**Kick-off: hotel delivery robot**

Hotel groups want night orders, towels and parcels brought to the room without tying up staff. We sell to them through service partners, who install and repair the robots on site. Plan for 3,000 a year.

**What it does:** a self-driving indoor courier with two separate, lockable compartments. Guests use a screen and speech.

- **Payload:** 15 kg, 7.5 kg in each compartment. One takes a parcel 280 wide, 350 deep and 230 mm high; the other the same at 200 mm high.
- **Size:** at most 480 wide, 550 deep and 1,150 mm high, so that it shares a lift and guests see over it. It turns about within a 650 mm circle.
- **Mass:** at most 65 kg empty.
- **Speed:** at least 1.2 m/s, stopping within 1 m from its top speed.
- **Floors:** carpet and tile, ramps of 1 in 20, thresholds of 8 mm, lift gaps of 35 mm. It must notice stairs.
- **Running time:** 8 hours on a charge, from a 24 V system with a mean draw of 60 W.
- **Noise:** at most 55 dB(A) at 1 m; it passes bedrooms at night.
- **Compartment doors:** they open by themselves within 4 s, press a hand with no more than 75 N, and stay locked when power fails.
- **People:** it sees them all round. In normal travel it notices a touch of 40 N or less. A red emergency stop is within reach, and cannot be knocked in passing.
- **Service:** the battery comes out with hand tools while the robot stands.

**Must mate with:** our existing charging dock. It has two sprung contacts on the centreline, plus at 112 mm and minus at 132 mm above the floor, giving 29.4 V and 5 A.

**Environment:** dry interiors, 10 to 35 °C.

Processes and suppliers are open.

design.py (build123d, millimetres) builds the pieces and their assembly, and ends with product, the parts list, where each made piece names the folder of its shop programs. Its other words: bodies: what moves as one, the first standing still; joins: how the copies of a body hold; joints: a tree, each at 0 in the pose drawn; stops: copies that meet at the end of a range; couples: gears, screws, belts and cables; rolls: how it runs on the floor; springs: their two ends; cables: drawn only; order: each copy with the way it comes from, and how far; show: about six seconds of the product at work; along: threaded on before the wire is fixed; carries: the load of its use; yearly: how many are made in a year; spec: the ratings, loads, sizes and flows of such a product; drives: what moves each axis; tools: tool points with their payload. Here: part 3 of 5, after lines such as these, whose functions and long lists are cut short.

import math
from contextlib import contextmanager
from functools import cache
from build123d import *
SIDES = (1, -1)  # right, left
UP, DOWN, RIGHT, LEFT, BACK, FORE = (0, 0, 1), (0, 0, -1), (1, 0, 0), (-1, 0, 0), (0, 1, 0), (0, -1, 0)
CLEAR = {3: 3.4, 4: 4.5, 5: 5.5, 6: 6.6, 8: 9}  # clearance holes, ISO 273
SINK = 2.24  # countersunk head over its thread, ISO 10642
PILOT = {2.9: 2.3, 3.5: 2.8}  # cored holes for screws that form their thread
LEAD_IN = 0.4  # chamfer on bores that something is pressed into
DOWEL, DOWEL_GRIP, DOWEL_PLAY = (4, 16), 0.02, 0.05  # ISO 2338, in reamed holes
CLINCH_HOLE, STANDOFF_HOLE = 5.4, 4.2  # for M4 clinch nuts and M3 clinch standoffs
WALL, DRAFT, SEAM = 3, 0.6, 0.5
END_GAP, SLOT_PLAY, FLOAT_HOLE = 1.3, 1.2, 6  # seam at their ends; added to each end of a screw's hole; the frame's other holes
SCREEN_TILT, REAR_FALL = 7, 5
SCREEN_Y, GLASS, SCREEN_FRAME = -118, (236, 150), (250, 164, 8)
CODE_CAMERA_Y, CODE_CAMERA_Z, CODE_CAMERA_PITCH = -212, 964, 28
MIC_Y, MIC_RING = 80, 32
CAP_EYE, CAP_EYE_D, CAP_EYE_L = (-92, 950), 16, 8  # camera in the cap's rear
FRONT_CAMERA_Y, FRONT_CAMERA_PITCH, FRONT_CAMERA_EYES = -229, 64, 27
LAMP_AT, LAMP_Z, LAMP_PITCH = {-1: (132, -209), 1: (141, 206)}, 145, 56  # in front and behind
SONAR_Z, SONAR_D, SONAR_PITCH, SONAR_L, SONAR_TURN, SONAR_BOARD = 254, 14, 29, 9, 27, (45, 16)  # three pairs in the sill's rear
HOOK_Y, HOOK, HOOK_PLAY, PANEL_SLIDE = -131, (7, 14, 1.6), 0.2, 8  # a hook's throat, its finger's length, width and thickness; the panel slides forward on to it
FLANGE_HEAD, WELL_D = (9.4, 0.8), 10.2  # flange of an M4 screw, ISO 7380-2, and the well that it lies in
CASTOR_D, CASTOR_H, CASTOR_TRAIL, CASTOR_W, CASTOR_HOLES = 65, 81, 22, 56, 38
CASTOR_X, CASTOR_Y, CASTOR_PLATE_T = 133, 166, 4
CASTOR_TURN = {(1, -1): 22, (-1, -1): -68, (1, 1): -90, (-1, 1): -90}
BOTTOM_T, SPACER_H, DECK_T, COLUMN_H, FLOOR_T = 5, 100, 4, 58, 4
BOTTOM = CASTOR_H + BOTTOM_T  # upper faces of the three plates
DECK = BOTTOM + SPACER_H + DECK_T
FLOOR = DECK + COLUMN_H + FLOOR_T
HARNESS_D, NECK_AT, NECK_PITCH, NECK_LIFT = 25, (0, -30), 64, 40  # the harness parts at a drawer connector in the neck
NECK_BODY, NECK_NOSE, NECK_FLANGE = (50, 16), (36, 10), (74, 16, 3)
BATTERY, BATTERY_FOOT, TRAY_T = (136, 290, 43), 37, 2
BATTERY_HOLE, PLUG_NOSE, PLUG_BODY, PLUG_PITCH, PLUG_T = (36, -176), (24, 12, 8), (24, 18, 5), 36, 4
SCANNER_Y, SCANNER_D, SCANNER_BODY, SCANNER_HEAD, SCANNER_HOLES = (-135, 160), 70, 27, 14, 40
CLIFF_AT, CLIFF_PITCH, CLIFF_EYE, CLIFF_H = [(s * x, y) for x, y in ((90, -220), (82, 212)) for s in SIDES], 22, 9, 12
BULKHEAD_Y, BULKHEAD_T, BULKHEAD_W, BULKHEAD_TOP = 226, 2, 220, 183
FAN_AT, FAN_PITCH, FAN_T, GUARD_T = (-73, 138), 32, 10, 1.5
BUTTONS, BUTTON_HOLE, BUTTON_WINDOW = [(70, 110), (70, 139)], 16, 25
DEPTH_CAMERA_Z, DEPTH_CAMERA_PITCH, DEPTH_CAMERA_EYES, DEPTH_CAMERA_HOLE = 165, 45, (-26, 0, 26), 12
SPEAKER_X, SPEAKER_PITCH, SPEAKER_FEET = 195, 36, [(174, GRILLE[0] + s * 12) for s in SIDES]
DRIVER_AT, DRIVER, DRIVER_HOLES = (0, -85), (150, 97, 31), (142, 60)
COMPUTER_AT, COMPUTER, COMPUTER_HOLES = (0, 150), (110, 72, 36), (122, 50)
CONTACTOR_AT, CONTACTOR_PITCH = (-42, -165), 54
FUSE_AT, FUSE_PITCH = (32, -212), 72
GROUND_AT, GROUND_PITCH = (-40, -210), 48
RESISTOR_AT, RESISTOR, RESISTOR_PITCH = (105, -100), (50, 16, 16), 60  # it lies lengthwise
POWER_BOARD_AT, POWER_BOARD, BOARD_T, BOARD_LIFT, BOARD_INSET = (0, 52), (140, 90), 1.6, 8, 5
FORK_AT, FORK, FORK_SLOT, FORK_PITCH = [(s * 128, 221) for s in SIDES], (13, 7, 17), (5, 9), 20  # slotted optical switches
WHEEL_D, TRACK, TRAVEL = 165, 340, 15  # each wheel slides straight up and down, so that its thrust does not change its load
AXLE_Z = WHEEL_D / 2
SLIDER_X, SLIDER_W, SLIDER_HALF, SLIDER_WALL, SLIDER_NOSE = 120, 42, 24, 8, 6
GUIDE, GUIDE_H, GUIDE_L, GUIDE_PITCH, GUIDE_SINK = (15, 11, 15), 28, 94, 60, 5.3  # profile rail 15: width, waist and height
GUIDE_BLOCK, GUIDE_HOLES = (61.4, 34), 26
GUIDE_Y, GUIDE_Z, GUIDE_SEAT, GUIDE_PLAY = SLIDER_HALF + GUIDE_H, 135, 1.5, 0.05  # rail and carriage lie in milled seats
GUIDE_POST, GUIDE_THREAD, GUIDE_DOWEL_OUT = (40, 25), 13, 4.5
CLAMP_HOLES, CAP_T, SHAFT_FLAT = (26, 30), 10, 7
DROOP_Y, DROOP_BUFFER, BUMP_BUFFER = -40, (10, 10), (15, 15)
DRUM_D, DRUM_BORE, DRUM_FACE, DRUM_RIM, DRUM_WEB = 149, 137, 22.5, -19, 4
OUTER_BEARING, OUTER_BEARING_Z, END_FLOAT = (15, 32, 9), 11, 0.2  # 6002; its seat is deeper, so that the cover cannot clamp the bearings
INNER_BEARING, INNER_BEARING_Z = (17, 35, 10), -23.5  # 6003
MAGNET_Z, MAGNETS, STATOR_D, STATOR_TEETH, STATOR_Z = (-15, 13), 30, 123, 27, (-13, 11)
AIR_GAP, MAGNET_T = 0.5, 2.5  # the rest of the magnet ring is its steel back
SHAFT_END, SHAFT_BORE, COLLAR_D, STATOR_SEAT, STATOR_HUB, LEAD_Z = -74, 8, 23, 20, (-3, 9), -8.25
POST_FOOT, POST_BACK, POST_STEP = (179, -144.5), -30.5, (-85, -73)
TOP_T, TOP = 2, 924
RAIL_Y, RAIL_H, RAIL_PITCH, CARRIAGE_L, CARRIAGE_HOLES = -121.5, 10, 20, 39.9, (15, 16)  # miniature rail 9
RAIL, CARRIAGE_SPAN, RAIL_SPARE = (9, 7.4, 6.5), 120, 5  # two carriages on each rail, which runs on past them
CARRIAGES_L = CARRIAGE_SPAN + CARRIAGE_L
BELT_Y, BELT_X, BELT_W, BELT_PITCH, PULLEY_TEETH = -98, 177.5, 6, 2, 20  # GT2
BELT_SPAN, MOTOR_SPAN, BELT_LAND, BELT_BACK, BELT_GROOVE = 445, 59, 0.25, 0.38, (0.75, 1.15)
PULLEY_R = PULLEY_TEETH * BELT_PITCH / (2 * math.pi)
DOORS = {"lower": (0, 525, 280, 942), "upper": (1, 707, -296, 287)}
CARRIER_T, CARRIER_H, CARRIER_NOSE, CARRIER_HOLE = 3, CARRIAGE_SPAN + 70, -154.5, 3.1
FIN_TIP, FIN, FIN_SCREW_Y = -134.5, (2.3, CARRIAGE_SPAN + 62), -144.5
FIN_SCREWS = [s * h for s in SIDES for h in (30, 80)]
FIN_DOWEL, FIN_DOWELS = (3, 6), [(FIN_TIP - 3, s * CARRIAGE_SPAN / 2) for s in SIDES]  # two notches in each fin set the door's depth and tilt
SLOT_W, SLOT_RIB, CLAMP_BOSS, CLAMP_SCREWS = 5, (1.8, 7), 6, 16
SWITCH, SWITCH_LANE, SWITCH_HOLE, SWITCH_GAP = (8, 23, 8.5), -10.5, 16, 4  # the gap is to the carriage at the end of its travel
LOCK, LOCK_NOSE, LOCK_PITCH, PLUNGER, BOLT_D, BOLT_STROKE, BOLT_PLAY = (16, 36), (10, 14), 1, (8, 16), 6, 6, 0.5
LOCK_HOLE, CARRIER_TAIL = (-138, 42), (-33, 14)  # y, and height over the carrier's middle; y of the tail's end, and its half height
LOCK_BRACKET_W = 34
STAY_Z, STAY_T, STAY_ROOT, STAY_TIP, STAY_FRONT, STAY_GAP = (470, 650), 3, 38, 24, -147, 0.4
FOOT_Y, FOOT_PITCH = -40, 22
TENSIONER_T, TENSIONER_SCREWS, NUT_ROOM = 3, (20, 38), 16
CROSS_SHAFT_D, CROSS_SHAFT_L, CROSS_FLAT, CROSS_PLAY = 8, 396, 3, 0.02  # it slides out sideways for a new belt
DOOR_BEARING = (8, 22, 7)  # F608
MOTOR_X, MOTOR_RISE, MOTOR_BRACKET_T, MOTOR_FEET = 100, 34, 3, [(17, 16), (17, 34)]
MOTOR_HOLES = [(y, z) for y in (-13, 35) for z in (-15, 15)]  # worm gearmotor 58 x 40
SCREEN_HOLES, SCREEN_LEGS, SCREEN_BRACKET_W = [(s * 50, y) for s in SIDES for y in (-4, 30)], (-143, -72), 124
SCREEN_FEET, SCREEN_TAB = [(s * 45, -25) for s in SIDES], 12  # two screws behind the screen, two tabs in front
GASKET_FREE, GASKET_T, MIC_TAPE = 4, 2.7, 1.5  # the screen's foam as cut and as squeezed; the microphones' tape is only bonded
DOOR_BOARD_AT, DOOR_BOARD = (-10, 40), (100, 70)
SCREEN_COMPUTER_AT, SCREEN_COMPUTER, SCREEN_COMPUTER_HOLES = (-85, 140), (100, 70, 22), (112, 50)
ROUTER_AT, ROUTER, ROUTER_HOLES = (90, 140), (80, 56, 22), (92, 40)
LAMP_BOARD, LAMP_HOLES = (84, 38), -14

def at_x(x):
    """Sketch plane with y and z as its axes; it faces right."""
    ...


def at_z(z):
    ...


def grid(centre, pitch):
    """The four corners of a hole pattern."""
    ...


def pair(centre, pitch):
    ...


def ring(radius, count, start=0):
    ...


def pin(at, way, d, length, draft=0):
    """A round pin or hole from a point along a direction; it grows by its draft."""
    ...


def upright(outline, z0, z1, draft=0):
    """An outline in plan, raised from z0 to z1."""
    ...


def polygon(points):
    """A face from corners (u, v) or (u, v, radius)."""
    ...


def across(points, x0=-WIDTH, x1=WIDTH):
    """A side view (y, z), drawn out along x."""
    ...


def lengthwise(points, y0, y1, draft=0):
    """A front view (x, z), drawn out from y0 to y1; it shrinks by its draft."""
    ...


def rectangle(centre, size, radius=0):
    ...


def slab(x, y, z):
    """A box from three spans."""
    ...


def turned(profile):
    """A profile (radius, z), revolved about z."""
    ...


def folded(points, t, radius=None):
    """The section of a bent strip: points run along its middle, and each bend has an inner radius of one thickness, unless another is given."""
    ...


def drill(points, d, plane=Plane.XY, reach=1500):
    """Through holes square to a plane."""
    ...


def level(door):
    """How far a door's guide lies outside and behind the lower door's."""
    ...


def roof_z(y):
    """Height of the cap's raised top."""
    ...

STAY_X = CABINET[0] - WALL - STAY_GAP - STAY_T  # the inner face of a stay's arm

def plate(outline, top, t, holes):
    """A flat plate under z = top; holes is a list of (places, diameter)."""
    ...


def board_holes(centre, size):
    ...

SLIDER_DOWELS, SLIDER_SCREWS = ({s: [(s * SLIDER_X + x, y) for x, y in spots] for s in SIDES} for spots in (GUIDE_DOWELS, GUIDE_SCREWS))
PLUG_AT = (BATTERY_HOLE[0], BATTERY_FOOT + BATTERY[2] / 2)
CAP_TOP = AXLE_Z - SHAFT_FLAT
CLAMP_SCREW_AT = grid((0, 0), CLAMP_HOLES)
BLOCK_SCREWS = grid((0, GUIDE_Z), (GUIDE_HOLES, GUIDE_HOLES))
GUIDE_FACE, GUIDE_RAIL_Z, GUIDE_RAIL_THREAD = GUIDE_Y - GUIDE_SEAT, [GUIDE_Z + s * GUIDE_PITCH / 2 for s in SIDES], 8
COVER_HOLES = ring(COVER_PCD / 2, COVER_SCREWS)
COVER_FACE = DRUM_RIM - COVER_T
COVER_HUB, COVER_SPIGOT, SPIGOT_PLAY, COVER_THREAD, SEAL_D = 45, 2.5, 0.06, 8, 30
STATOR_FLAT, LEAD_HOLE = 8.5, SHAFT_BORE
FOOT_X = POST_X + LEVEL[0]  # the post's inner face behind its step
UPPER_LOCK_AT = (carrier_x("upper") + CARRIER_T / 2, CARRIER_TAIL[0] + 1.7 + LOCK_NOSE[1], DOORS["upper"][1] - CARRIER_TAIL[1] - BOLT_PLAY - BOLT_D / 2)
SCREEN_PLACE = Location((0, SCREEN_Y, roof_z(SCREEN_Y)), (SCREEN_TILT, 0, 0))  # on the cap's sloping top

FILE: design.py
SCREEN_BACK = WALL + GASKET_T + SCREEN_FRAME[2]


@cache
def make_screen_bracket():
    t, (front, rear) = 2, SCREEN_LEGS
    under = [roof_z(y) - (SCREEN_BACK + t / 2) / math.cos(math.radians(SCREEN_TILT)) for y in SCREEN_LEGS]
    foot = TOP + t / 2
    with BuildPart() as bracket:
        add(across(folded([(front, TOP), (front, under[0]), (rear, under[1]), (rear, foot), (SCREEN_FEET[0][1] + 8, foot)], t), -SCREEN_BRACKET_W / 2, SCREEN_BRACKET_W / 2))
        add([upright(polygon(rectangle((x, front), (SCREEN_TAB, t))), TOP - TOP_T - 1, TOP) for x, _ in SCREEN_FEET])
        add([SCREEN_PLACE * pin((x, y, -SCREEN_BACK), DOWN, CLEAR[3], t) for x, y in SCREEN_HOLES] + [pin((x, y, TOP), UP, CLEAR[4], t) for x, y in SCREEN_FEET], mode=Mode.SUBTRACT)
    return bracket.part


@cache
def make_screen_gasket():
    with BuildPart() as gasket:
        with BuildSketch():
            RectangleRounded(SCREEN_FRAME[0] - 1, SCREEN_FRAME[1] - 3, 6)
            RectangleRounded(GLASS[0] + 2, GLASS[1] + 2, 6, mode=Mode.SUBTRACT)
        extrude(amount=GASKET_FREE)
    return gasket.part


@cache
def make_microphone_gasket():
    with BuildSketch() as band:
        Circle(MIC_RING + 6)
    return plate(band.sketch, MIC_TAPE, MIC_TAPE, [([(0, 0)], 2 * MIC_RING - 12), (ring(MIC_RING, 6), 4)])


@cache
def make_motor_bracket():
    """The gearbox seats on x = 0, and the foot stands on z = 0; the foot's slots tension the short belt."""
    t = MOTOR_BRACKET_T
    with BuildPart() as bracket:
        add(lengthwise(folded([(t / 2, MOTOR_RISE + 22), (t / 2, t / 2), (26, t / 2)], t), -21, 43))
        add(drill([(y, MOTOR_RISE + z) for y, z in MOTOR_HOLES], CLEAR[4], Plane.YZ) + drill([(0, MOTOR_RISE)], 14, Plane.YZ), mode=Mode.SUBTRACT)
        with BuildSketch():
            with Locations(MOTOR_FEET):
                SlotCenterToCenter(4, CLEAR[4], rotation=90)
        extrude(amount=t, mode=Mode.SUBTRACT)
    return bracket.part


CLAMP_LAND = CLAMP_BOSS / 2 + 1.2  # from the clamp's screws to the belt's inner face
CLAMP_Y = BELT_Y - PULLEY_R + BELT_LAND + CLAMP_LAND


def carrier(door):
    """Joins fin, two carriages and belt clamp. Its x is the product's y."""
    dy = level(door)[1]
    y, half = RAIL_Y + dy, CARRIER_H / 2
    tail = [(y + 12, CARRIER_TAIL[1], 5), (*CARRIER_TAIL, 1)] if dy else [(y + 12, 20, 5), (CLAMP_Y + 6, CARRIER_TAIL[1], 4)]
    edge = [(CARRIER_NOSE, half, 3), (y + 12, half, 4), *tail]
    with BuildSketch() as outline:
        add(polygon(edge + [(u, -v, r) for u, v, r in edge[::-1]]))
        window = (FIN_TIP + 3, y - 16, CARRIER_H - 32) if dy else (FIN_TIP, y + 4, CARRIAGE_SPAN - 58)  # from, to, height
        add(polygon(rectangle(((window[0] + window[1]) / 2, 0), (window[1] - window[0], window[2]), 8)), mode=Mode.SUBTRACT)
        if not dy:  # two holes for the bolt, so that the carrier fits either way up
            with Locations([(LOCK_HOLE[0], s * LOCK_HOLE[1]) for s in SIDES]):
                Circle(BOLT_D / 2 + BOLT_PLAY, mode=Mode.SUBTRACT)
    return plate(outline.sketch, CARRIER_T, CARRIER_T, [
        ([p for s in SIDES for p in grid((y, s * CARRIAGE_SPAN / 2), CARRIAGE_HOLES)], CARRIER_HOLE), ([(CLAMP_Y + dy, s * CLAMP_SCREWS / 2) for s in SIDES], CLEAR[3]),
        ([(FIN_SCREW_Y, h) for h in FIN_SCREWS], 3), (FIN_DOWELS, FIN_DOWEL[0] - DOWEL_GRIP)])


@cache
def make_lower_carrier():
    return carrier("lower")


@cache
def make_upper_carrier():
    return carrier("upper")


CLAMP_DEPTH, CLAMP_FLOOR, CLAMP_WALL, CLAMP_TEETH, CLAMP_GAP = 8.6, 2.4, 2.4, 11, 0.8


@cache
def make_belt_clamp():
    """The belt, 1.38 thick over its teeth, goes edgewise into a slit of 0.8 whose one wall has their grooves; the carrier shuts it in."""
    length, high, back = (CLAMP_TEETH + 1) * BELT_PITCH, BELT_W + 1, -CLAMP_LAND - CLAMP_GAP
    with BuildPart() as clamp:
        with BuildSketch(at_z(-CLAMP_DEPTH)):
            with Locations(((back - CLAMP_WALL + CLAMP_BOSS / 2) / 2, 0)):
                RectangleRounded(CLAMP_BOSS / 2 - back + CLAMP_WALL + 1, length + 2, 1.5)
        extrude(amount=-CLAMP_FLOOR, taper=1)
        with BuildSketch(at_z(-CLAMP_DEPTH)):
            with Locations((back - CLAMP_WALL / 2, 0), (CLAMP_WALL / 2 - CLAMP_LAND, 0)):
                Rectangle(CLAMP_WALL, length)
            with Locations((-CLAMP_LAND, 0)), GridLocations(1, BELT_PITCH, 1, CLAMP_TEETH):
                RectangleRounded(2 * BELT_GROOVE[0] + 0.1, BELT_GROOVE[1] + 0.1, 0.55, mode=Mode.SUBTRACT)
        extrude(amount=high)
        add([pin((0, s * CLAMP_SCREWS / 2, -CLAMP_DEPTH), UP, CLAMP_BOSS, CLAMP_DEPTH, -DRAFT) for s in SIDES])
        add([pin((0, s * CLAMP_SCREWS / 2, 0), DOWN, PILOT[2.9], CLAMP_DEPTH + 0.5, -DRAFT) for s in SIDES], mode=Mode.SUBTRACT)
    return clamp.part


@cache
def make_tensioner():
    with BuildSketch() as outline:
        add(polygon(rectangle((TENSIONER_SCREWS[1] / 2, 0), (TENSIONER_SCREWS[1] + 20, 20), 4)))
        with Locations([(d, 0) for d in TENSIONER_SCREWS]):
            SlotCenterToCenter(6, CLEAR[4], mode=Mode.SUBTRACT)
    return plate(outline.sketch, TENSIONER_T, TENSIONER_T, [([(0, 0)], 5)])


def post_bracket(points, height):
    """A strip whose foot lies on the right post's inner face, and that runs on through points in plan. It is symmetric about z = 0."""
    foot = FOOT_X - STAY_T / 2
    with BuildPart() as bracket:
        add(upright(polygon(folded([(foot, FOOT_Y - 7), (foot, points[0][1]), *points], STAY_T)), -height / 2, height / 2))
        add([pin((FOOT_X, FOOT_Y, s * FOOT_PITCH / 2), LEFT, CLEAR[4], STAY_T) for s in SIDES], mode=Mode.SUBTRACT)
    return bracket.part


@cache
def make_panel_stay():
    """Reaches round the door's guide to the side panel's front edge; the panel's hook enters its window."""
    arm, web, taper = STAY_X + STAY_T / 2, POST_BACK + 2 * STAY_T, FOOT_Y - 10
    window = rectangle((HOOK_Y + (PANEL_SLIDE + WALL + 1) / 2 - SEAM / 2, 0), (PANEL_SLIDE + WALL + 1 + SEAM, HOOK[1] + 2 * SLOT_PLAY), 1)
    with BuildPart() as stay:
        add(post_bracket([(arm, web), (arm, STAY_FRONT)], STAY_ROOT))
        for s in SIDES:
            add(across([(taper, s * STAY_ROOT / 2), (HOOK_Y + 15, s * STAY_TIP / 2), (STAY_FRONT, s * STAY_TIP / 2), (STAY_FRONT, s * STAY_ROOT / 2)], STAY_X, STAY_X + STAY_T), mode=Mode.SUBTRACT)
        add(across(window, STAY_X, STAY_X + STAY_T), mode=Mode.SUBTRACT)
    return stay.part


@cache
def make_lock_bracket():
    x, y, _ = UPPER_LOCK_AT
    with BuildPart() as bracket:
        add(post_bracket([(x + LOCK[0] / 2 + 1, y - STAY_T / 2)], LOCK_BRACKET_W))
        add(pin((x, y, 0), FORE, LOCK_NOSE[0], STAY_T), mode=Mode.SUBTRACT)
    return bracket.part

CROSS_FLATS = [(-CROSS_SHAFT_L / 2, -BELT_X - 4), (MOTOR_X + 1, MOTOR_X + 13), (BELT_X + 4, CROSS_SHAFT_L / 2)]  # for the pulleys' set screws


@cache
def make_cross_shaft():
    half = CROSS_SHAFT_L / 2
    with BuildPart() as shaft:
        add(pin((-half, 0, 0), RIGHT, CROSS_SHAFT_D - CROSS_PLAY, CROSS_SHAFT_L))
        chamfer(shaft.edges().filter_by(GeomType.CIRCLE), LEAD_IN)
        add([slab(span, (-5, 5), (CROSS_FLAT, 5)) for span in CROSS_FLATS], mode=Mode.SUBTRACT)
    return shaft.part


# ================================================================ Circuit boards

@cache
def make_power_board():
    return plate(polygon(rectangle((0, 0), POWER_BOARD, 3)), BOARD_T, BOARD_T, [(board_holes((0, 0), POWER_BOARD), 3.2)])


@cache
def make_door_board():
    return plate(polygon(rectangle((0, 0), DOOR_BOARD, 3)), BOARD_T, BOARD_T, [(board_holes((0, 0), DOOR_BOARD), 3.2)])


@cache
def make_lamp_board():
    return plate(polygon(rectangle((0, 0), LAMP_BOARD, 3)), BOARD_T, BOARD_T, [(pair((0, LAMP_HOLES), LAMP_PITCH), 3.2)])


# ================================================================ Bought parts, to their catalogue sizes

def tube(outer, inner, z0, z1):
    return pin((0, 0, z0), UP, outer, z1 - z0) - pin((0, 0, z0), UP, inner, z1 - z0)


def hexagon(across_flats, z0, z1):
    with BuildSketch() as face:
        RegularPolygon(across_flats / 2, 6, major_radius=False)
    return upright(face.sketch, z0, z1)


def block(size, radius=2, centre=(0, 0), z=0):
    return upright(polygon(rectangle(centre, size[:2], radius)), z, z + size[2])


@cache
def make_screw(standard, d, length):
    """The head bears on z = 0 and the shank points down."""
    r, key = d / 2, {3: 2, 4: 2.5, 5: 3, 6: 4, 8: 5}.get(d, 2)
    tip = [(0, -length), (r - 0.12 * d, -length), (r, 0.1 * d - length)]
    if standard == "ISO7380":
        head, top = {6: 10.5, 8: 14}.get(d, 1.9 * d) / 2, 0.55 * d
        profile = tip + [(r, 0), (head, 0), (head, 0.08 * d), (0.8 * head, 0.4 * d), (0.45 * head, top), (0, top)]
    elif standard == "ISO7380-2":
        (head, rim), top = FLANGE_HEAD, 0.55 * d
        profile = tip + [(r, 0), (head / 2, 0), (head / 2, rim), (0.9 * d, rim), (0.7 * d, 0.42 * d), (0.43 * d, top), (0, top)]
    elif standard == "ISO4762":
        head, top = {3: 5.5, 4: 7, 6: 10, 8: 13}[d] / 2, d
        profile = tip + [(r, 0), (head, 0), (head, 0.9 * d), (head - 0.1 * d, top), (0, top)]
    elif standard == "ISO10642":
        head, top = SINK * r, 0
        profile = tip + [(r, r - head), (head, 0), (0, 0)]
    else:
        head, top = 0.95 * d, 0.83 * d
        profile = [(0, -length), (0.1 * d, -length), (r, 0.8 * d - length), (r, 0), (head, 0), (head, 0.48 * d), (0.62 * d, top), (0, top)]
    with BuildPart() as screw:
        add(turned(profile))
        add(hexagon(key, top - 0.4 * d, top), mode=Mode.SUBTRACT)
    return screw.part


@cache
def make_nut(d, across_flats, height):
    return hexagon(across_flats, 0, height) - pin((0, 0, 0), UP, d, height)


@cache
def make_lock_nut():
    return make_nut(5, 8, 4.7) + tube(7, 5, 4.7, 6.2)


@cache
def make_washer(outer, inner, t):
    return tube(outer, inner, 0, t)


RING_TERMINAL_HOLE = 3.2  # hole in the ring
RING_TERMINAL_B = 5.7  # ring's outer diameter
RING_TERMINAL_T = 0.75  # ring thickness
RING_TERMINAL_F = 5  # from the stud's axis to the sleeve
RING_TERMINAL_H = 10  # sleeve length
RING_TERMINAL_BARREL = 3.3  # barrel's outer diameter; its bore is BARREL - 2 T
RING_TERMINAL_BARRELL = 4.8  # barrel length
RING_TERMINAL_SLEEVE = 4.3  # sleeve diameter before crimping


def make_ring_terminal_terminal():
    with BuildPart() as terminal:
        with BuildSketch():
            Circle(RING_TERMINAL_B / 2)
            with Locations((RING_TERMINAL_F / 2 - 0.1, 0)):
                Rectangle(RING_TERMINAL_F - 0.2, 0.85 * RING_TERMINAL_BARREL)  # the neck, which runs into the barrel
            Circle(RING_TERMINAL_HOLE / 2, mode=Mode.SUBTRACT)
        extrude(amount=RING_TERMINAL_T)
        with BuildSketch(Plane.YZ.offset(RING_TERMINAL_F - 0.8)):
            with Locations((0, RING_TERMINAL_BARREL / 2)):
                Circle(RING_TERMINAL_BARREL / 2)
                Circle(RING_TERMINAL_BARREL / 2 - RING_TERMINAL_T, mode=Mode.SUBTRACT)
        extrude(amount=RING_TERMINAL_BARRELL)
    return terminal.part


def make_ring_terminal_sleeve():
    with BuildPart() as sleeve:
        with BuildSketch(Plane.YZ.offset(RING_TERMINAL_F)):
            with Locations((0, RING_TERMINAL_BARREL / 2)):
                Circle(RING_TERMINAL_SLEEVE / 2)
                Circle(RING_TERMINAL_BARREL / 2 + 0.03, mode=Mode.SUBTRACT)
        extrude(amount=RING_TERMINAL_H)
        fillet(sleeve.edges().filter_by(GeomType.CIRCLE).group_by(Axis.X)[-1].sort_by(SortBy.RADIUS)[-1], 0.2)
    return sleeve.part


@cache
def make_clinch_nut():
    return tube(7.9, 4, 0, 2) + tube(CLINCH_HOLE, 4, -0.9, 0)


@cache
def make_clinch_standoff():
    return tube(STANDOFF_HOLE, 3, 0, BOARD_LIFT + TOP_T)


@cache
def make_standoff(length):
    return hexagon(5.5, 0, length) + pin((0, 0, 0), DOWN, 3, 5) - pin((0, 0, length), DOWN, 3, 6)


@cache
def make_spacer():
    return hexagon(12, 0, SPACER_H) - pin((0, 0, 0), UP, 6, 15) - pin((0, 0, SPACER_H), DOWN, 6, 15)


@cache
def make_dowel(d, length):
    return turned([(0, 0), (0.4 * d, 0), (d / 2, 0.1 * d), (d / 2, length - 0.1 * d), (0.4 * d, length), (0, length)])


@cache
def make_shaft_spacer():
    return tube(11, CROSS_SHAFT_D + 0.1, 0, 2)


@cache
def make_buffer(d, height, thread, stud):
    return pin((0, 0, 0), UP, d, height) + pin((0, 0, 0), DOWN, thread, stud)


@cache
def make_grommet(panel):
    r = HARNESS_D / 2
    return turned([(r - 3, 2), (r + 3, 2, 1), (r + 3, 0), (r, 0), (r, -panel), (r + 1.5, -panel), (r, -panel - 2), (r - 3, -panel - 2)])


@cache
def make_lead_sleeve():
    return tube(LEAD_HOLE + 2, 6.4, 0, 1) + tube(LEAD_HOLE + 0.1, 6.4, -6.5, 0)


@cache
def make_cable_clip():
    """Its adhesive back lies on z = 0, and the leads run along x."""
    return slab((-5, 5), (-3.2, 3.2), (0, 4.2)) - slab((-5, 5), (-2.5, 2.5), (0.8, 3.4)) - slab((-5, 5), (-0.8, 0.8), (3, 5))


@cache
def make_inner_ring(bore, outside, width):
    return tube(bore + 0.32 * (outside - bore), bore, 0, width)


@cache
def make_outer_ring(bore, outside, width):
    return tube(outside, bore + 0.32 * (outside - bore) + 0.2, 0, width) - pin((0, 0, 0), UP, outside - 5, 0.3) - pin((0, 0, width), DOWN, outside - 5, 0.3)


def ball_track(play):
    bore, outside, width = DOOR_BEARING
    return tube(outside - 5, bore + 2.5 - 2 * play, width / 2 - 1.5 - play, width / 2 + 1.5 + play)


@cache
def make_flanged_inner_ring():
    return make_inner_ring(*DOOR_BEARING) - ball_track(0.03)


@cache
def make_flanged_outer_ring():
    _, outside, width = DOOR_BEARING
    return make_outer_ring(*DOOR_BEARING) + tube(outside + 3, outside, width - 1.5, width) + ball_track(0)


# ---- Hub motor kit: wound stator with its sensor board, and the ring of magnets

@cache
def make_stator():
    with BuildPart() as core:
        with BuildSketch(at_z(STATOR_Z[0])):
            Circle(STATOR_D / 2)
            Circle(STATOR_D / 2 - 3, mode=Mode.SUBTRACT)
            with PolarLocations(STATOR_D / 2 - 1.5, STATOR_TEETH, 180 / STATOR_TEETH):
                Rectangle(5, 2.5, mode=Mode.SUBTRACT)  # slot mouths
            with PolarLocations(STATOR_D / 2 - 11, STATOR_TEETH):
                Rectangle(19, 5)  # teeth
            Circle(42)
            Circle(36, mode=Mode.SUBTRACT)
        extrude(amount=STATOR_Z[1] - STATOR_Z[0])
        add([tube(73, 28, -1, 3), pin((0, 0, STATOR_HUB[0]), UP, 32, STATOR_HUB[1] - STATOR_HUB[0])])  # web and hub
        add(pin((0, 0, -20), UP, STATOR_SEAT, 40) - slab((STATOR_FLAT, 20), (-20, 20), (-20, 20)), mode=Mode.SUBTRACT)
        add(drill(ring(26, 6, 30), 10), mode=Mode.SUBTRACT)
    return core.part


@cache
def make_winding():
    z0, z1 = STATOR_Z
    with BuildPart() as copper:
        with BuildSketch(at_x(42.3)):
            with Locations((0, (z0 + z1) / 2)):
                RectangleRounded(9.6, z1 - z0 + 7, 3.5)
                Rectangle(5, z1 - z0, mode=Mode.SUBTRACT)
        coil = extrude(amount=15, mode=Mode.PRIVATE)
        with PolarLocations(0, STATOR_TEETH):
            add(coil)
        add(tube(88, 83, z0 - 3, z0 - 1))  # the links from coil to coil
    return copper.part


SENSOR_BOARD_Z = -12.5


@cache
def make_sensor_board():
    with BuildPart() as board:
        add(tube(70, 38, SENSOR_BOARD_Z, SENSOR_BOARD_Z + 1.2) & upright(polygon([(0, 0), (40, -50), (40, 50)]), -20, 0))
        add([pin((x, y, SENSOR_BOARD_Z + 1.2), UP, 4, -2.2 - SENSOR_BOARD_Z) for x, y in ((28, -18), (28, 18))])
    return board.part


@cache
def make_magnet_ring():
    with BuildPart() as rotor:
        with BuildSketch(at_z(MAGNET_Z[0])):
            Circle(DRUM_BORE / 2 - 0.03)
            Circle(STATOR_D / 2 + AIR_GAP, mode=Mode.SUBTRACT)
            with PolarLocations(STATOR_D / 2 + AIR_GAP, MAGNETS):
                Rectangle(2 * MAGNET_T, 1, mode=Mode.SUBTRACT)  # gaps between the magnets
        extrude(amount=MAGNET_Z[1] - MAGNET_Z[0])
        add(pin((0, 0, MAGNET_Z[0]), UP, STATOR_D + 3, 1, -45), mode=Mode.SUBTRACT)  # lead-in for the stator
    return rotor.part


@cache
def make_encoder_ring():
    return tube(COVER_HUB + 10, COVER_HUB + 1, DRUM_RIM, SENSOR_BOARD_Z - 1) - pin((0, 0, DRUM_RIM), UP, COVER_HUB + 2.6, 1, -45)


# ---- Twin-wheel castor: the plate seats on z = 0 and the wheels trail towards +x

CASTOR_AXLE = (CASTOR_TRAIL, 0, CASTOR_D / 2 - CASTOR_H)
CASTOR_GAP = 20


@cache
def make_castor_plate():
    with BuildPart() as mount:
        add(plate(polygon(rectangle((0, 0), (50, 50), 4)), 0, CASTOR_PLATE_T, [(grid((0, 0), (CASTOR_HOLES, CASTOR_HOLES)), 6)]))
        add([pin((0, 0, 0), DOWN, 36, 9), pin((0, 0, 0), DOWN, 10, 38)])  # ball race and swivel pin
    return mount.part


@cache
def make_castor_hood():
    x, _, z = CASTOR_AXLE
    with BuildPart() as hood:
        with BuildSketch(Plane.XZ):
            with Locations((x, z)):
                Circle(CASTOR_D / 2 + 3)
                Rectangle(3 * CASTOR_D, 3 * CASTOR_D, rotation=35, align=(Align.CENTER, Align.MAX), mode=Mode.SUBTRACT)
        extrude(amount=CASTOR_W / 2 - 3, both=True)
        add([pin((0, 0, -9.2), DOWN, CASTOR_GAP + 3, CASTOR_D / 2), pin((x, CASTOR_GAP / 2, z), FORE, 0.8 * CASTOR_D, CASTOR_GAP)])
        add([pin((x, s * CASTOR_GAP / 2, z), (0, s, 0), CASTOR_D + 2, CASTOR_W) for s in SIDES], mode=Mode.SUBTRACT)
        add(pin((x, CASTOR_W / 2 - 4, z), FORE, 6, CASTOR_W - 8))  # axle
        add(pin((0, 0, 0), DOWN, 10.2, 38.2), mode=Mode.SUBTRACT)
    return hood.part


@cache
def make_castor_wheel():
    """Its axis is z, outward from the castor's middle."""
    r, z0, z1 = CASTOR_D / 2, CASTOR_GAP / 2 + 0.3, CASTOR_W / 2
    return turned([(3.1, z0), (r, z0, 3), (r, z1, 4), (r - 6, z1), (r - 7, z1 - 1.5), (9, z1 - 1), (8, z1), (0, z1), (0, z1 - 3.9), (3.1, z1 - 3.9)])


# ---- Guides of wheels and doors, and the doors' drives

def rail_section(size, play):
    w, n, h = size[0] / 2 + play, size[1] / 2 + play, size[2]
    half = [(w, -play), (w, 0.45 * h), (n, 0.58 * h), (n, 0.68 * h), (w, 0.8 * h), (w, h + play)]
    return half + [(-u, v) for u, v in half[::-1]]


@cache
def make_wheel_rail():
    with BuildPart() as rail:
        add(across(rail_section(GUIDE, 0), -GUIDE_L / 2, GUIDE_L / 2))
        with Locations(flat(pair((0, 0), GUIDE_PITCH), GUIDE[2])):
            CounterBoreHole(CLEAR[4] / 2, 3.75, GUIDE_SINK)
    return rail.part


WHEEL_CARRIAGE_SCREWS = grid((0, 0), (GUIDE_HOLES, GUIDE_HOLES))


@cache
def make_wheel_carriage():
    length, half = GUIDE_BLOCK[0], GUIDE_BLOCK[1] / 2
    with BuildPart() as carriage:
        add([slab((-19.7, 19.7), (-half, half), (4.3, GUIDE_H)), slab((-length / 2, length / 2), (0.5 - half, half - 0.5), (4.3, GUIDE_H - 1.2))])
        add(across(rail_section(GUIDE, 0.15)), mode=Mode.SUBTRACT)
        add([pin((x, y, GUIDE_H), DOWN, 4, 5) for x, y in WHEEL_CARRIAGE_SCREWS], mode=Mode.SUBTRACT)
    return carriage.part


def rail_length(door):
    return round(abs(DOORS[door][2]) + CARRIAGES_L + 2 * RAIL_SPARE)


@cache
def make_rail(door):
    length = rail_length(door)
    with BuildPart() as rail:
        add(across(rail_section(RAIL, 0), -length / 2, length / 2))
        with Locations((0, 0, RAIL[2])):
            with GridLocations(RAIL_PITCH, 1, (length - 11 - 2 * RAIL_SPARE) // RAIL_PITCH + 1, 1):
                CounterBoreHole(1.75, 3, 3.5)
    return rail.part


CARRIAGE_SCREWS = grid((0, 0), CARRIAGE_HOLES[::-1])


@cache
def make_carriage():
    with BuildPart() as carriage:
        add([slab((-15, 15), (-10, 10), (2, RAIL_H)), slab((-CARRIAGE_L / 2, CARRIAGE_L / 2), (-9.7, 9.7), (2, RAIL_H - 0.4))])
        add(across(rail_section(RAIL, 0.15)), mode=Mode.SUBTRACT)
        add([pin((x, y, RAIL_H), DOWN, 3, 3) for x, y in CARRIAGE_SCREWS], mode=Mode.SUBTRACT)
    return carriage.part


PULLEY_L, PULLEY_LINE, SET_SCREW_Z = 16, 11.5, 3.5


def pulley_teeth(z0, z1):
    with BuildSketch() as teeth:
        Circle(PULLEY_R - BELT_LAND)
        with PolarLocations(PULLEY_R - BELT_LAND, PULLEY_TEETH):
            Rectangle(2 * BELT_GROOVE[0], BELT_GROOVE[1], mode=Mode.SUBTRACT)
    return upright(teeth.sketch, z0, z1)


@cache
def make_pulley():
    with BuildPart() as pulley:
        add([pin((0, 0, 0), UP, 16, 8), pulley_teeth(8, 15), pin((0, 0, 15), UP, 16, 1)])
        add([pin((0, 0, 0), UP, CROSS_SHAFT_D, PULLEY_L), pin((0, 0, SET_SCREW_Z), RIGHT, 3, 9)], mode=Mode.SUBTRACT)
    return pulley.part


@cache
def make_clutch_pulley():
    with BuildPart() as clutch:
        add(make_pulley())
        add(turned([(0, PULLEY_L), (12, PULLEY_L, 0.5), (12, PULLEY_L + 9, 0.5), (0, PULLEY_L + 9)]))
        add(hexagon(17, PULLEY_L + 9, PULLEY_L + 13))  # the nut that sets it
    return clutch.part


@cache
def make_set_screw():
    return pin((0, 0, 0), DOWN, 3, 5) - hexagon(1.5, -2, 0)


IDLER_W = 8.5


@cache
def make_idler_wheel():
    with BuildPart() as idler:
        add([pin((0, 0, 0.2), UP, 18, 0.5), pulley_teeth(0.7, IDLER_W - 0.9), pin((0, 0, IDLER_W - 0.9), UP, 18, 0.7)])
        add(pin((0, 0, 0), UP, 7.7, IDLER_W), mode=Mode.SUBTRACT)
    return idler.part


@cache
def make_idler_race():
    return tube(7.5, 5.1, 0, IDLER_W)


@cache
def make_belt(span):
    """Round two pulleys, one at the origin and one along x. Its teeth are"""
    with BuildPart() as belt:
        with BuildSketch():
            with Locations((span / 2, 0)):
                SlotCenterToCenter(span, 2 * (PULLEY_R + BELT_BACK))
                SlotCenterToCenter(span, 2 * (PULLEY_R - BELT_LAND), mode=Mode.SUBTRACT)
        extrude(amount=BELT_W / 2, both=True)
    return belt.part


MOTOR_TAIL = 104


@cache
def make_door_motor():
    """The gearbox seats on z = 0, the shaft points up, and motor and encoder lie towards -x."""
    with BuildPart() as case:
        add([block((58, 40, 33), 3, (-11, 0), -33), pin((0, 0, 0), UP, 13, 1), pin((-40, 0, -16.5), LEFT, 31.5, 52), pin((-92, 0, -16.5), LEFT, 28, MOTOR_TAIL - 92)])
        add([pin((0, 0, 1), DOWN, 8.1, 31), *[pin((-y, z, 0), DOWN, 4, 6) for y, z in MOTOR_HOLES]], mode=Mode.SUBTRACT)
    return case.part


@cache
def make_door_motor_shaft():
    return pin((0, 0, -29.9), UP, CROSS_SHAFT_D, 44.9) - slab((CROSS_FLAT, 5), (-5, 5), (3, 16))


@cache
def make_end_switch():
    """It senses the steel carrier over its end at x = 0."""
    wide, long, high = SWITCH
    with BuildPart() as switch:
        add(block((long, wide, high), 1, (long / 2, 0)))
        add([pin((SWITCH_HOLE, 0, 0), UP, 3.2, high), pin((SWITCH_HOLE, 0, high), DOWN, 5.9, 3.5)], mode=Mode.SUBTRACT)
    return switch.part


@cache
def make_lock_body():
    """Its shoulder seats on z = 0, and its threaded nose points up. The spring that throws the bolt lies inside"""
    with BuildPart() as body:
        add([pin((0, 0, 0), DOWN, *LOCK), pin((0, 0, 0), UP, *LOCK_NOSE)])
        add([pin((0, 0, -2), DOWN, PLUNGER[0] + 0.2, PLUNGER[1] + BOLT_STROKE), pin((0, 0, -2), UP, BOLT_D + 0.1, LOCK_NOSE[1] + 2)], mode=Mode.SUBTRACT)
        add([slab((s * (LOCK[0] / 2 - 1), s * LOCK[0]), (-LOCK[0], LOCK[0]), (-LOCK[1], 8 - LOCK[1])) for s in SIDES], mode=Mode.SUBTRACT)  # spanner flats
    return body.part


@cache
def make_lock_bolt():
    r, tip, foot = BOLT_D / 2, LOCK_NOSE[1] + BOLT_STROKE + 0.2, -2 - PLUNGER[1]
    return turned([(0, foot), (PLUNGER[0] / 2, foot), (PLUNGER[0] / 2, -2), (r, -2), (r, tip - LEAD_IN), (r - LEAD_IN, tip), (0, tip)])


# ---- Electric units

def cased(size, holes, flange_t=2):
    """A case on a base flange with screw holes."""
    span = [max(s, 2 * max(abs(p[k]) for p in holes) + 10) for k, s in enumerate(size[:2])]
    with BuildPart() as unit:
        add(plate(polygon(rectangle((0, 0), span, 2)), flange_t, flange_t, [(holes, CLEAR[4])]))
        add(block((min(size[0], 2 * max(abs(p[0]) for p in holes) - 10), size[1], size[2]), 2))
    return unit.part


def fins(size, count, depth):
    return [slab((x - 1.5, x + 1.5), (-size[1], size[1]), (size[2] - depth, size[2])) for x in ((k - (count - 1) / 2) * 7 for k in range(count))]


def sockets(spots, y, z, way):
    """Keyed sockets that stand 6 out of a face."""
    return [slab((x - 6, x + 6), (y, y + way * 6), (z - 4, z + 4)) for x in spots]


DRIVER_SOCKETS, COMPUTER_SOCKETS, TOP_SOCKETS, SOCKET_Z = (-45, -22, 0, 22, 45), (-42, -21, 0, 21, 42), (-36, -12, 12, 36), 14


@cache
def make_servo_driver():
    with BuildPart() as driver:
        add(cased(DRIVER, grid((0, 0), DRIVER_HOLES)))
        add(fins(DRIVER, 15, 6), mode=Mode.SUBTRACT)
        add(sockets(DRIVER_SOCKETS, DRIVER[1] / 2, SOCKET_Z, 1) + sockets((10, 24), -DRIVER[1] / 2, SOCKET_Z, -1))
    return driver.part


@cache
def make_brake_resistor():
    return cased(RESISTOR, pair((0, 0), RESISTOR_PITCH))


@cache
def make_navigation_computer():
    with BuildPart() as computer:
        add(cased(COMPUTER, grid((0, 0), COMPUTER_HOLES)))
        add(fins(COMPUTER, 14, 10), mode=Mode.SUBTRACT)
        add([slab((x - 6, x + 6), (-COMPUTER[1] / 2, -COMPUTER[1] / 2 + 12), (20, COMPUTER[2] + 3)) for x in COMPUTER_SOCKETS])
        add([slab((x - 6, x + 6), (COMPUTER[1] / 2 - 12, COMPUTER[1] / 2), (20, COMPUTER[2] + 3)) for x in COMPUTER_SOCKETS[1:4]])
    return computer.part


@cache
def make_screen_computer():
    with BuildPart() as computer:
        add(cased(SCREEN_COMPUTER, grid((0, 0), SCREEN_COMPUTER_HOLES)))
        add(fins(SCREEN_COMPUTER, 12, 3), mode=Mode.SUBTRACT)
        add([socket for s in SIDES for socket in sockets(TOP_SOCKETS, s * SCREEN_COMPUTER[1] / 2, SOCKET_Z, s)])
    return computer.part


@cache
def make_router():
    with BuildPart() as router:
        add(cased(ROUTER, grid((0, 0), ROUTER_HOLES)))
        add(sockets((-24, 0, 24), ROUTER[1] / 2, SOCKET_Z, 1))
        add([pin((x, -10, ROUTER[2]), UP, 9, 28, -2) for x in (-28, 28)])  # aerials
    return router.part


STUD_PITCH, STUD_TOP = 20, 26


def studded(size, pitch, studs=(-0.5, 0.5)):
    """A moulded base with terminal studs."""
    return cased(size, pair((0, 0), pitch)).fuse(*[pin((k * STUD_PITCH, 0, size[2]), UP, 8, STUD_TOP - size[2]) for k in studs])


COIL_SOCKET = (0, 12, 29)  # its mouth looks up


@cache
def make_contactor():
    x, y, z = COIL_SOCKET
    return studded((42, 34, 23), CONTACTOR_PITCH) + slab((x - 6, x + 6), (y - 4, y + 4), (23, z))


@cache
def make_fuse_holder():
    """The pack feeds the middle stud; one fuse leads to the drives' stud, the other to the electronics'."""
    return studded((60, 20, 18), FUSE_PITCH, (-1, 0, 1))


@cache
def make_ground_block():
    return studded((36, 18, 14), GROUND_PITCH)


@cache
def make_battery():
    with BuildPart() as pack:
        Box(*BATTERY, align=(Align.CENTER, Align.CENTER, Align.MIN))
        fillet(pack.edges(), 4)
        with Locations((PLUG_AT[0], -BATTERY[1] / 2, BATTERY[2] / 2)):  # keyed socket
            Box(PLUG_NOSE[0] + 0.6, 2 * PLUG_NOSE[2] + 1, PLUG_NOSE[1] + 0.6, mode=Mode.SUBTRACT)
        with BuildSketch(at_z(5)):  # handle
            with Locations((0, BATTERY[1] / 2)):
                RectangleRounded(100, 56, 10)
                RectangleRounded(88, 44, 4, mode=Mode.SUBTRACT)
        extrude(amount=7)
    return pack.part


@cache
def make_battery_plug():
    """Its flange seats on z = 0, and its nose points down."""
    nose = PLUG_BODY[2] + PLUG_NOSE[2]
    with BuildPart() as plug:
        add(plate(polygon(rectangle((0, 0), (PLUG_PITCH + 10, PLUG_BODY[1] + 4), 3)), PLUG_T, PLUG_T, [(pair((0, 0), PLUG_PITCH), CLEAR[3])]))
        add([block((*PLUG_NOSE[:2], nose + 2 * PLUG_T), 2, z=-nose), block(PLUG_BODY, 2, z=-PLUG_BODY[2])])
        chamfer(plug.edges().group_by(Axis.Z)[0], 1)
    return plug.part


def neck_flange():
    return plate(polygon(rectangle((0, 0), NECK_FLANGE[:2], 3)), NECK_FLANGE[2], NECK_FLANGE[2], [(pair((0, 0), NECK_PITCH), CLEAR[3])])


NECK_REACH, NECK_TAIL, NECK_PINS = FLOOR - DECK - NECK_LIFT, 12, pair((0, 0), NECK_NOSE[0] + 8)


@cache
def make_neck_plug():
    """Stands on the deck's standoffs; its two pins find the socket as the cabinet comes down."""
    with BuildPart() as plug:
        add([neck_flange(), block((*NECK_NOSE, NECK_TAIL + NECK_REACH - 6), z=-NECK_TAIL)])
        add([Pos(x, y) * turned([(0, 0), (2, 0), (2, NECK_REACH - 3), (0.8, NECK_REACH), (0, NECK_REACH)]) for x, y in NECK_PINS])
    return plug.part


@cache
def make_neck_socket():
    mouth = NECK_FLANGE[2] + 1 - NECK_REACH
    with BuildPart() as socket:
        add([neck_flange(), block((*NECK_BODY, NECK_TAIL - mouth), z=mouth)])
        add([block((NECK_NOSE[0] + 0.4, NECK_NOSE[1] + 0.4, -5.5 - mouth), z=mouth), *[pin((x, y, mouth), UP, 4.3, 1 - mouth) for x, y in NECK_PINS]], mode=Mode.SUBTRACT)
    return socket.part


SCANNER_SCREWS = grid((0, 0), (SCANNER_HOLES, SCANNER_HOLES))


@cache
def make_scanner_base():
    return turned([(0, 0), (SCANNER_D / 2, 0), (SCANNER_D / 2, SCANNER_BODY, 1.5), (0, SCANNER_BODY)]).cut(*[pin((x, y, 0), UP, 3, 6) for x, y in SCANNER_SCREWS])


@cache
def make_scanner_head():
    top = SCANNER_BODY + SCANNER_HEAD
    return turned([(0, SCANNER_BODY), (SCANNER_D / 2 - 2, SCANNER_BODY), (SCANNER_D / 2 - 3, top, 2), (0, top)])


@cache
def make_screen():
    """The glass lies level with z = 0."""
    with BuildPart() as screen:
        add([block(SCREEN_FRAME, 6, z=-SCREEN_BACK), block((*GLASS, WALL + GASKET_T), 6, z=-WALL - GASKET_T)])
        add([pin((x, y, -SCREEN_BACK), UP, 3, 5) for x, y in SCREEN_HOLES], mode=Mode.SUBTRACT)
    return screen.part


@cache
def make_microphone_array():
    return tube(2 * MIC_RING + 12, 2 * MIC_RING - 24, -BOARD_T, 0).fuse(slab((-5, 5), (22, 28), (-6, -1)), *[pin((x, y, -1), DOWN, 4, 2) for x, y in ring(MIC_RING, 6)])


def sensor_module(size, pitch, eyes, eye):
    """A small board that seats on z = 0, with its lenses above and its socket below."""
    board = plate(polygon(rectangle((0, 0), size, 2)), 0, BOARD_T, [(pair((0, 0), pitch), 3.2)])
    return board.fuse(slab((-5, 5), (-3, 3), (-6, -1)), *[pin((x, y, 0), UP, *eye) for x, y in eyes])


@cache
def make_code_camera():
    return sensor_module((CODE_CAMERA_PITCH + 8, 16), CODE_CAMERA_PITCH, [(0, 0)], (8.6, roof_z(CODE_CAMERA_Y) - CODE_CAMERA_Z - 0.6))


@cache
def make_front_depth_camera():
    """Close behind the oval window, it watches the door side while the robot backs at 0.3 m/s; it sees the floor from 0.27 m."""
    return sensor_module((FRONT_CAMERA_PITCH + 8, 20), FRONT_CAMERA_PITCH, pair((0, 0), FRONT_CAMERA_EYES), (13, 12))


@cache
def make_cliff_sensor():
    """Seats on z = 0, and looks down through the plate."""
    with BuildPart() as sensor:
        add(plate(polygon(rectangle((0, 0), (CLIFF_PITCH + 7, 12), 3)), 2, 2, [(pair((0, 0), CLIFF_PITCH), CLEAR[3])]))
        add([block((14, 12, CLIFF_H)), pin((0, 0, 0), DOWN, CLIFF_EYE, BOTTOM_T - 1)])
    return sensor.part


@cache
def make_bumper_switch():
    """Seats on z = 0; the vane passes along y through its slot."""
    with BuildPart() as switch:
        add([plate(polygon(rectangle((0, 0), (FORK_PITCH + 7, FORK[1]), 3)), 2, 2, [(pair((0, 0), FORK_PITCH), CLEAR[3])]), block(FORK, 0.5)])
        add(block((FORK_SLOT[0], 2 * FORK[1], FORK_SLOT[1]), 0, z=FORK[2] - FORK_SLOT[1]), mode=Mode.SUBTRACT)
    return switch.part


@cache
def make_cap_camera():
    """Its lens ends on z = 0."""
    with BuildPart() as camera:
        add([pin((0, 0, 0), DOWN, CAP_EYE_D, CAP_EYE_L), block((CAP_EYE_D + 6, CAP_EYE_D + 6, BOARD_T), z=-CAP_EYE_L - BOARD_T), slab((-5, 5), (-3, 3), (-CAP_EYE_L - 6, -CAP_EYE_L - 1))])
        add(pin((0, 0, 0), DOWN, CAP_EYE_D - 4, 1, -45), mode=Mode.SUBTRACT)
    return camera.part


@cache
def make_sonar():
    """Sender and receiver end on z = 0."""
    board = plate(polygon(rectangle((0, 0), SONAR_BOARD, 2)), -SONAR_L, BOARD_T, [])
    return board.fuse(slab((-8, 8), (-3, 3), (-SONAR_L - 6, -SONAR_L - 1)), *[pin((x, y, 0), DOWN, SONAR_D, SONAR_L) for x, y in pair((0, 0), SONAR_PITCH)])


@cache
def make_depth_camera():
    with BuildPart() as camera:
        add([block((80, 17, 12.5), 8), *[pin((x, 0, 0), UP, 8, 15) for x in DEPTH_CAMERA_EYES]])
        add([pin((x, y, 0), UP, 3, 6) for x, y in pair((0, 0), DEPTH_CAMERA_PITCH)], mode=Mode.SUBTRACT)
    return camera.part


@cache
def make_speaker():
    """Its rim seats on z = 0 and its magnet points up."""
    with BuildPart() as speaker:
        add(plate(polygon(rectangle((0, 0), (44, 44), 4)), 2, 2, [(grid((0, 0), (SPEAKER_PITCH, SPEAKER_PITCH)), CLEAR[3])]))
        add(turned([(0, 2), (19, 2), (12, 8), (12, 14, 1), (0, 14)]))
        add(turned([(0, 0), (17, 0), (6, 4.5), (0, 3)]), mode=Mode.SUBTRACT)
    return speaker.part


@cache
def make_fan():
    with BuildPart() as fan:
        add(plate(polygon(rectangle((0, 0), (40, 40), 3)), FAN_T, FAN_T, [([(0, 0)], 37.4), (grid((0, 0), (FAN_PITCH, FAN_PITCH)), 3.5)]))
        Cylinder(10.5, 9, align=(Align.CENTER, Align.CENTER, Align.MIN))
        with Locations((0, 0, 1)), PolarLocations(14.5, 3):
            Box(10, 2, 2)  # struts
        with Locations((0, 0, 6)), PolarLocations(13.5, 7):
            Box(8, 8, 0.8, rotation=(35, 0, 0))  # blades
    return fan.part


@cache
def make_fan_guard():
    corners = grid((0, 0), (FAN_PITCH, FAN_PITCH))
    with BuildSketch() as wires:
        for r in (17.5, 11.5, 5.5):
            Circle(r + GUARD_T / 2)
            Circle(r - GUARD_T / 2, mode=Mode.SUBTRACT)
        with PolarLocations(13.5, 4, 45):
            Rectangle(16, GUARD_T)
        with Locations(corners):
            Circle(3.25)
    return plate(wires.sketch, GUARD_T, GUARD_T, [(corners, 3.5)])


@cache
def make_push_button():
    return turned([(0, 3.5), (6, 3.5, 0.5), (6, 2), (9, 2, 0.8), (9, 0), (BUTTON_HOLE / 2, 0), (BUTTON_HOLE / 2, -14), (6.5, -14), (6.5, -24), (0, -24)])


@cache
def make_button_nut():
    return hexagon(19, -BULKHEAD_T - 3, -BULKHEAD_T) - pin((0, 0, 0), DOWN, BUTTON_HOLE, 10)


# ---- Emergency stop: the collar seats on z = 0

STOP_DEEP = 47


@cache
def make_stop_body():
    return turned([(0, -13), (11, -13), (11, 0), (14.75, 0), (14.75, 11, 1.2), (9.1, 11), (9.1, 5), (0, 5)])


@cache
def make_stop_head():
    with BuildPart() as head:
        add(turned([(0, 10), (9, 10), (9, 20), (16, 20, 1.5), (16, 39, 8), (0, 39)]))
        with BuildSketch(at_z(39)):  # grooves that show the way to twist
            for a in (0, 120, 240):
                SlotArc(CenterArc((0, 0), 6, a, 70), 1.2)
        extrude(amount=-0.6, mode=Mode.SUBTRACT)
    return head.part


@cache
def make_stop_nut():
    return tube(29, 22, -WALL - 6, -WALL).cut(*drill(ring(14.5, 12), 2.9))


@cache
def make_stop_contacts():
    return block((29.5, 29.5, 6), 2, z=-19).fuse(*[block((38, 9.7, STOP_DEEP - 19), 1, (0, y), -STOP_DEEP) for y in (-5, 5)])


# ================================================================ Where each copy stands, what it moves with, and the order of assembly

PLACES, BODIES, JOINS, ORDER = {}, {"frame": []}, [], []
JOINTS, STOPS, COUPLES, SPRINGS, DRIVES = [], [], [], [], []
TRAILING = {}
HAND, END = {1: "right", -1: "left"}, {1: "rear", -1: "front"}
HERE = Location()
# Screws in the base and on the door drives have a locking patch on their threads
SCREWS = {f"{kind} screw {'M' * (standard != 'TAPPING')}{d}x{length}": (standard, d, length) for kind, standard, sizes in (
    ("Button", "ISO7380", ((3, 6), (3, 8), (3, 16), (4, 6), (4, 8), (4, 12), (5, 8), (5, 12), (5, 16), (6, 12), (6, 16), (8, 16))),
    ("Cap", "ISO4762", ((3, 8), (3, 10), (4, 16), (6, 25))),
    ("Countersunk", "ISO10642", ((3, 12), (4, 8), (4, 12))),
    ("Flange", "ISO7380-2", ((4, 10), (4, 12))),
    ("Tapping", "TAPPING", ((2.9, 9.5), (3.5, 13)))) for d, length in sizes}
benches = [ORDER]  # the last is the one that is being worked on


def seat(at, way, x_dir=None):
    """A place whose z points along way."""
    return Plane(at, x_dir=x_dir, z_dir=way).location


def xyz(v):
    return [round(c, 4) for c in Vector(v)]


def axis_of(place):
    return xyz(Plane(place).z_dir)


def copies(name, places, body="frame"):
    places, known = places if isinstance(places, list) else [places], PLACES.setdefault(name, [])
    names = [f"{name}-{len(known) + k + 1}" for k in range(len(places))]
    known += places
    BODIES.setdefault(body, []).extend(names)
    return names


def step(names, way=None, travel=None, **how):
    benches[-1].append({"put": names, **({"from": xyz(way), "travel": travel} if way else {}), **how})
    return names


def put(name, places=HERE, way=None, travel=None, body="frame", **how):
    """Copies of a piece come in from a direction."""
    return step(copies(name, places, body), way, travel, **how)


def screws(name, spots, way, body="frame", **how):
    """Screws whose heads bear at the spots, driven from a direction."""
    return put(name, [seat(spot, way) for spot in spots], way, SCREWS[name][2] + 2, body, **how)


def flat(spots, z):
    return [(x, y, z) for x, y in spots]


def facing(spots, y):
    return [(x, y, z) for x, z in spots]


def within(place, spots, z):
    return [(place * Pos(x, y, z)).position for x, y in spots]


def join(first, second, how):
    JOINS.extend([a, b, how] for a in first for b in second)


@contextmanager
def group(name, way=None, travel=None, **how):
    """What is built on the bench and then goes in as one."""
    benches.append([])
    yield
    ORDER.append({"group": name, "steps": benches.pop()})
    step([f"@{name}"], way, travel, **how)


def hinge(name, on, at, axis, **more):
    JOINTS.append({"name": name, "type": "hinge", "on": on, "moves": name, "at": xyz(at), "axis": xyz(axis), **more})


def bearing(name, place, way, travel, inner_body, outer_body):
    inner, outer = copies(f"{name} inner ring", place, inner_body), copies(f"{name} outer ring", place, outer_body)
    step(inner + outer, way, travel)
    return outer


def dowels(host, size, spots, way, body="frame"):
    """Dowels whose inner ends lie at the spots, pressed in from a direction."""
    join(put(f"Dowel {size[0]}x{size[1]}", [seat(spot, way) for spot in spots], way, size[1], body), host, "press")

def grommets(plate_copy, t, places):
    join(put(f"Grommet {t}", places, UP, 10), plate_copy, "snap")


def clinch_nuts(plate_copy, places):
    join(put("Clinch nut", places, axis_of(places[0]), 5), plate_copy, "press")


def wheel_place(side):
    """The shaft's flat and its lead hole face down."""
    return seat((side * TRACK / 2, 0, AXLE_Z), (side, 0, 0), DOWN)


def hub_wheel(side):
    """Each bearing is pressed in by its outer ring first, and then slides on to the shaft."""
    out, inward, hub, slider, wheel = (side, 0, 0), (-side, 0, 0), wheel_place(side), f"{HAND[side]} slider", f"{HAND[side]} wheel"
    shaft = put("Hub shaft", hub, body=slider)
    stator = step([name for part in ("Stator", "Winding", "Hall board") for name in copies(part, hub, slider)], out, 45)[:1]
    join(stator, shaft, "press")
    for mouth in (seat((0, 0, SHAFT_END), DOWN), seat((COLLAR_D / 2, 0, LEAD_Z), RIGHT)):
        join(put("Lead sleeve", hub * mouth, axis_of(hub * mouth), 7, slider), shaft, "press")
    with group(f"{HAND[side]} hub cover", inward, 70):
        cover = put("Hub cover", hub, body=wheel)
        join(bearing("Bearing 6003", hub * Pos(0, 0, INNER_BEARING_Z), out, 12, slider, wheel), cover, "press")
        join(put("Encoder ring", hub, out, 10, wheel), cover, "glue")
    with group(f"{HAND[side]} rotor", out, 50):  # two rods in the drum's threads run through the cover's holes, and keep the magnets off the stator
        drum = put("Hub drum", hub, body=wheel)
        join(put("Tyre", hub, out, 50, wheel), drum, "overmould")
        join(bearing("Bearing 6002", hub * Pos(0, 0, OUTER_BEARING_Z), inward, 45, slider, wheel), drum, "press")
        magnets = put("Magnet ring", hub, inward, 40, wheel)
        join(magnets, drum, "glue")
    screws("Button screw M3x8", within(hub, COVER_HOLES, COVER_FACE), inward, wheel)
    hinge(wheel, slider, hub.position, RIGHT)
    # The driver ramps at 1 m/s2, and at 1.4 in an emergency; the castors would lift at 1.8, or 1.5 when it backs. The rest of the torque is for sills and slopes
    DRIVES.append({"joint": wheel, "by": stator + magnets, "rated": 8, "peak": 15, "speed": 1044})


def suspension(side):
    x, body = side * SLIDER_X, f"{HAND[side]} slider"
    guide = seat((x, GUIDE_Y, GUIDE_Z), FORE, UP)
    droop = put("Droop buffer", Pos(x, DROOP_Y, BOTTOM), UP, 12)
    with group(f"{HAND[side]} wheel unit", UP, 130):
        dowels(put("Guide post", Pos(x, 0, 0)), DOWEL, flat(SLIDER_DOWELS[side], BOTTOM + DOWEL[1] - GUIDE_DOWEL_OUT), DOWN)
        _, carriage = step(copies("Wheel rail", guide) + copies("Wheel carriage", guide, body), FORE, 10)
        for z in GUIDE_RAIL_Z:
            screws("Cap screw M4x16", [(x, GUIDE_Y - GUIDE[2] + GUIDE_SINK, z)], FORE, aside={carriage: [0, 0, math.copysign(TRAVEL, GUIDE_Z - z)]})
        slider = put("Wheel slider", Pos(x, 0, 0), FORE, 10, body)
        screws("Button screw M4x12", [(x + u, SLIDER_HALF - SLIDER_WALL, z) for u, z in BLOCK_SCREWS], FORE, body)
        with group(f"{HAND[side]} hub wheel", DOWN, 30):
            hub_wheel(side)
        put("Axle cap", Pos(x, 0, CAP_TOP - CAP_T), DOWN, 10, body)
        screws("Cap screw M6x25", [(x + u, v, CAP_TOP - CAP_T) for u, v in CLAMP_SCREW_AT], DOWN, body)
    screws("Button screw M6x16", flat(SLIDER_SCREWS[side], CASTOR_H), DOWN)
    # It droops only where the floor falls away
    JOINTS.append({"name": body, "type": "slide", "on": "frame", "moves": body, "at": xyz(guide.position), "axis": list(UP), "range": [-TRAVEL, TRAVEL]})
    STOPS.append({"joint": body, "at": -TRAVEL, "between": slider + droop})
    return slider


def castor(corner):
    name, top = f"{END[corner[1]]} {HAND[corner[0]]} castor", Pos(corner[0] * CASTOR_X, corner[1] * CASTOR_Y, CASTOR_H)
    swivel = top * Rot(0, 0, CASTOR_TURN[corner])
    wheels = [swivel * seat(CASTOR_AXLE, way) for way in (BACK, FORE)]
    parts = copies("Castor plate", top) + copies("Castor hood", swivel, name)
    hinge(name, "frame", top.position, UP)
    TRAILING[name] = -90 - CASTOR_TURN[corner]
    for k, wheel in enumerate(wheels, 1):
        parts += copies("Castor wheel", wheel, f"{name} wheel {k}")
        hinge(f"{name} wheel {k}", name, wheel.position, axis_of(wheels[1]))
    step(parts, DOWN, 20)
    for u, v in grid((0, 0), (CASTOR_HOLES, CASTOR_HOLES)):
        put("Lock nut", top * seat((u, v, -CASTOR_PLATE_T), DOWN), Vector(u, v).normalized(), 12)


def unit(name, at, holes, z):
    """A cased unit, screwed down on a plate."""
    put(name, Pos(*at, z), UP, 60)
    screws("Button screw M4x6", flat(holes, z + 2), UP)
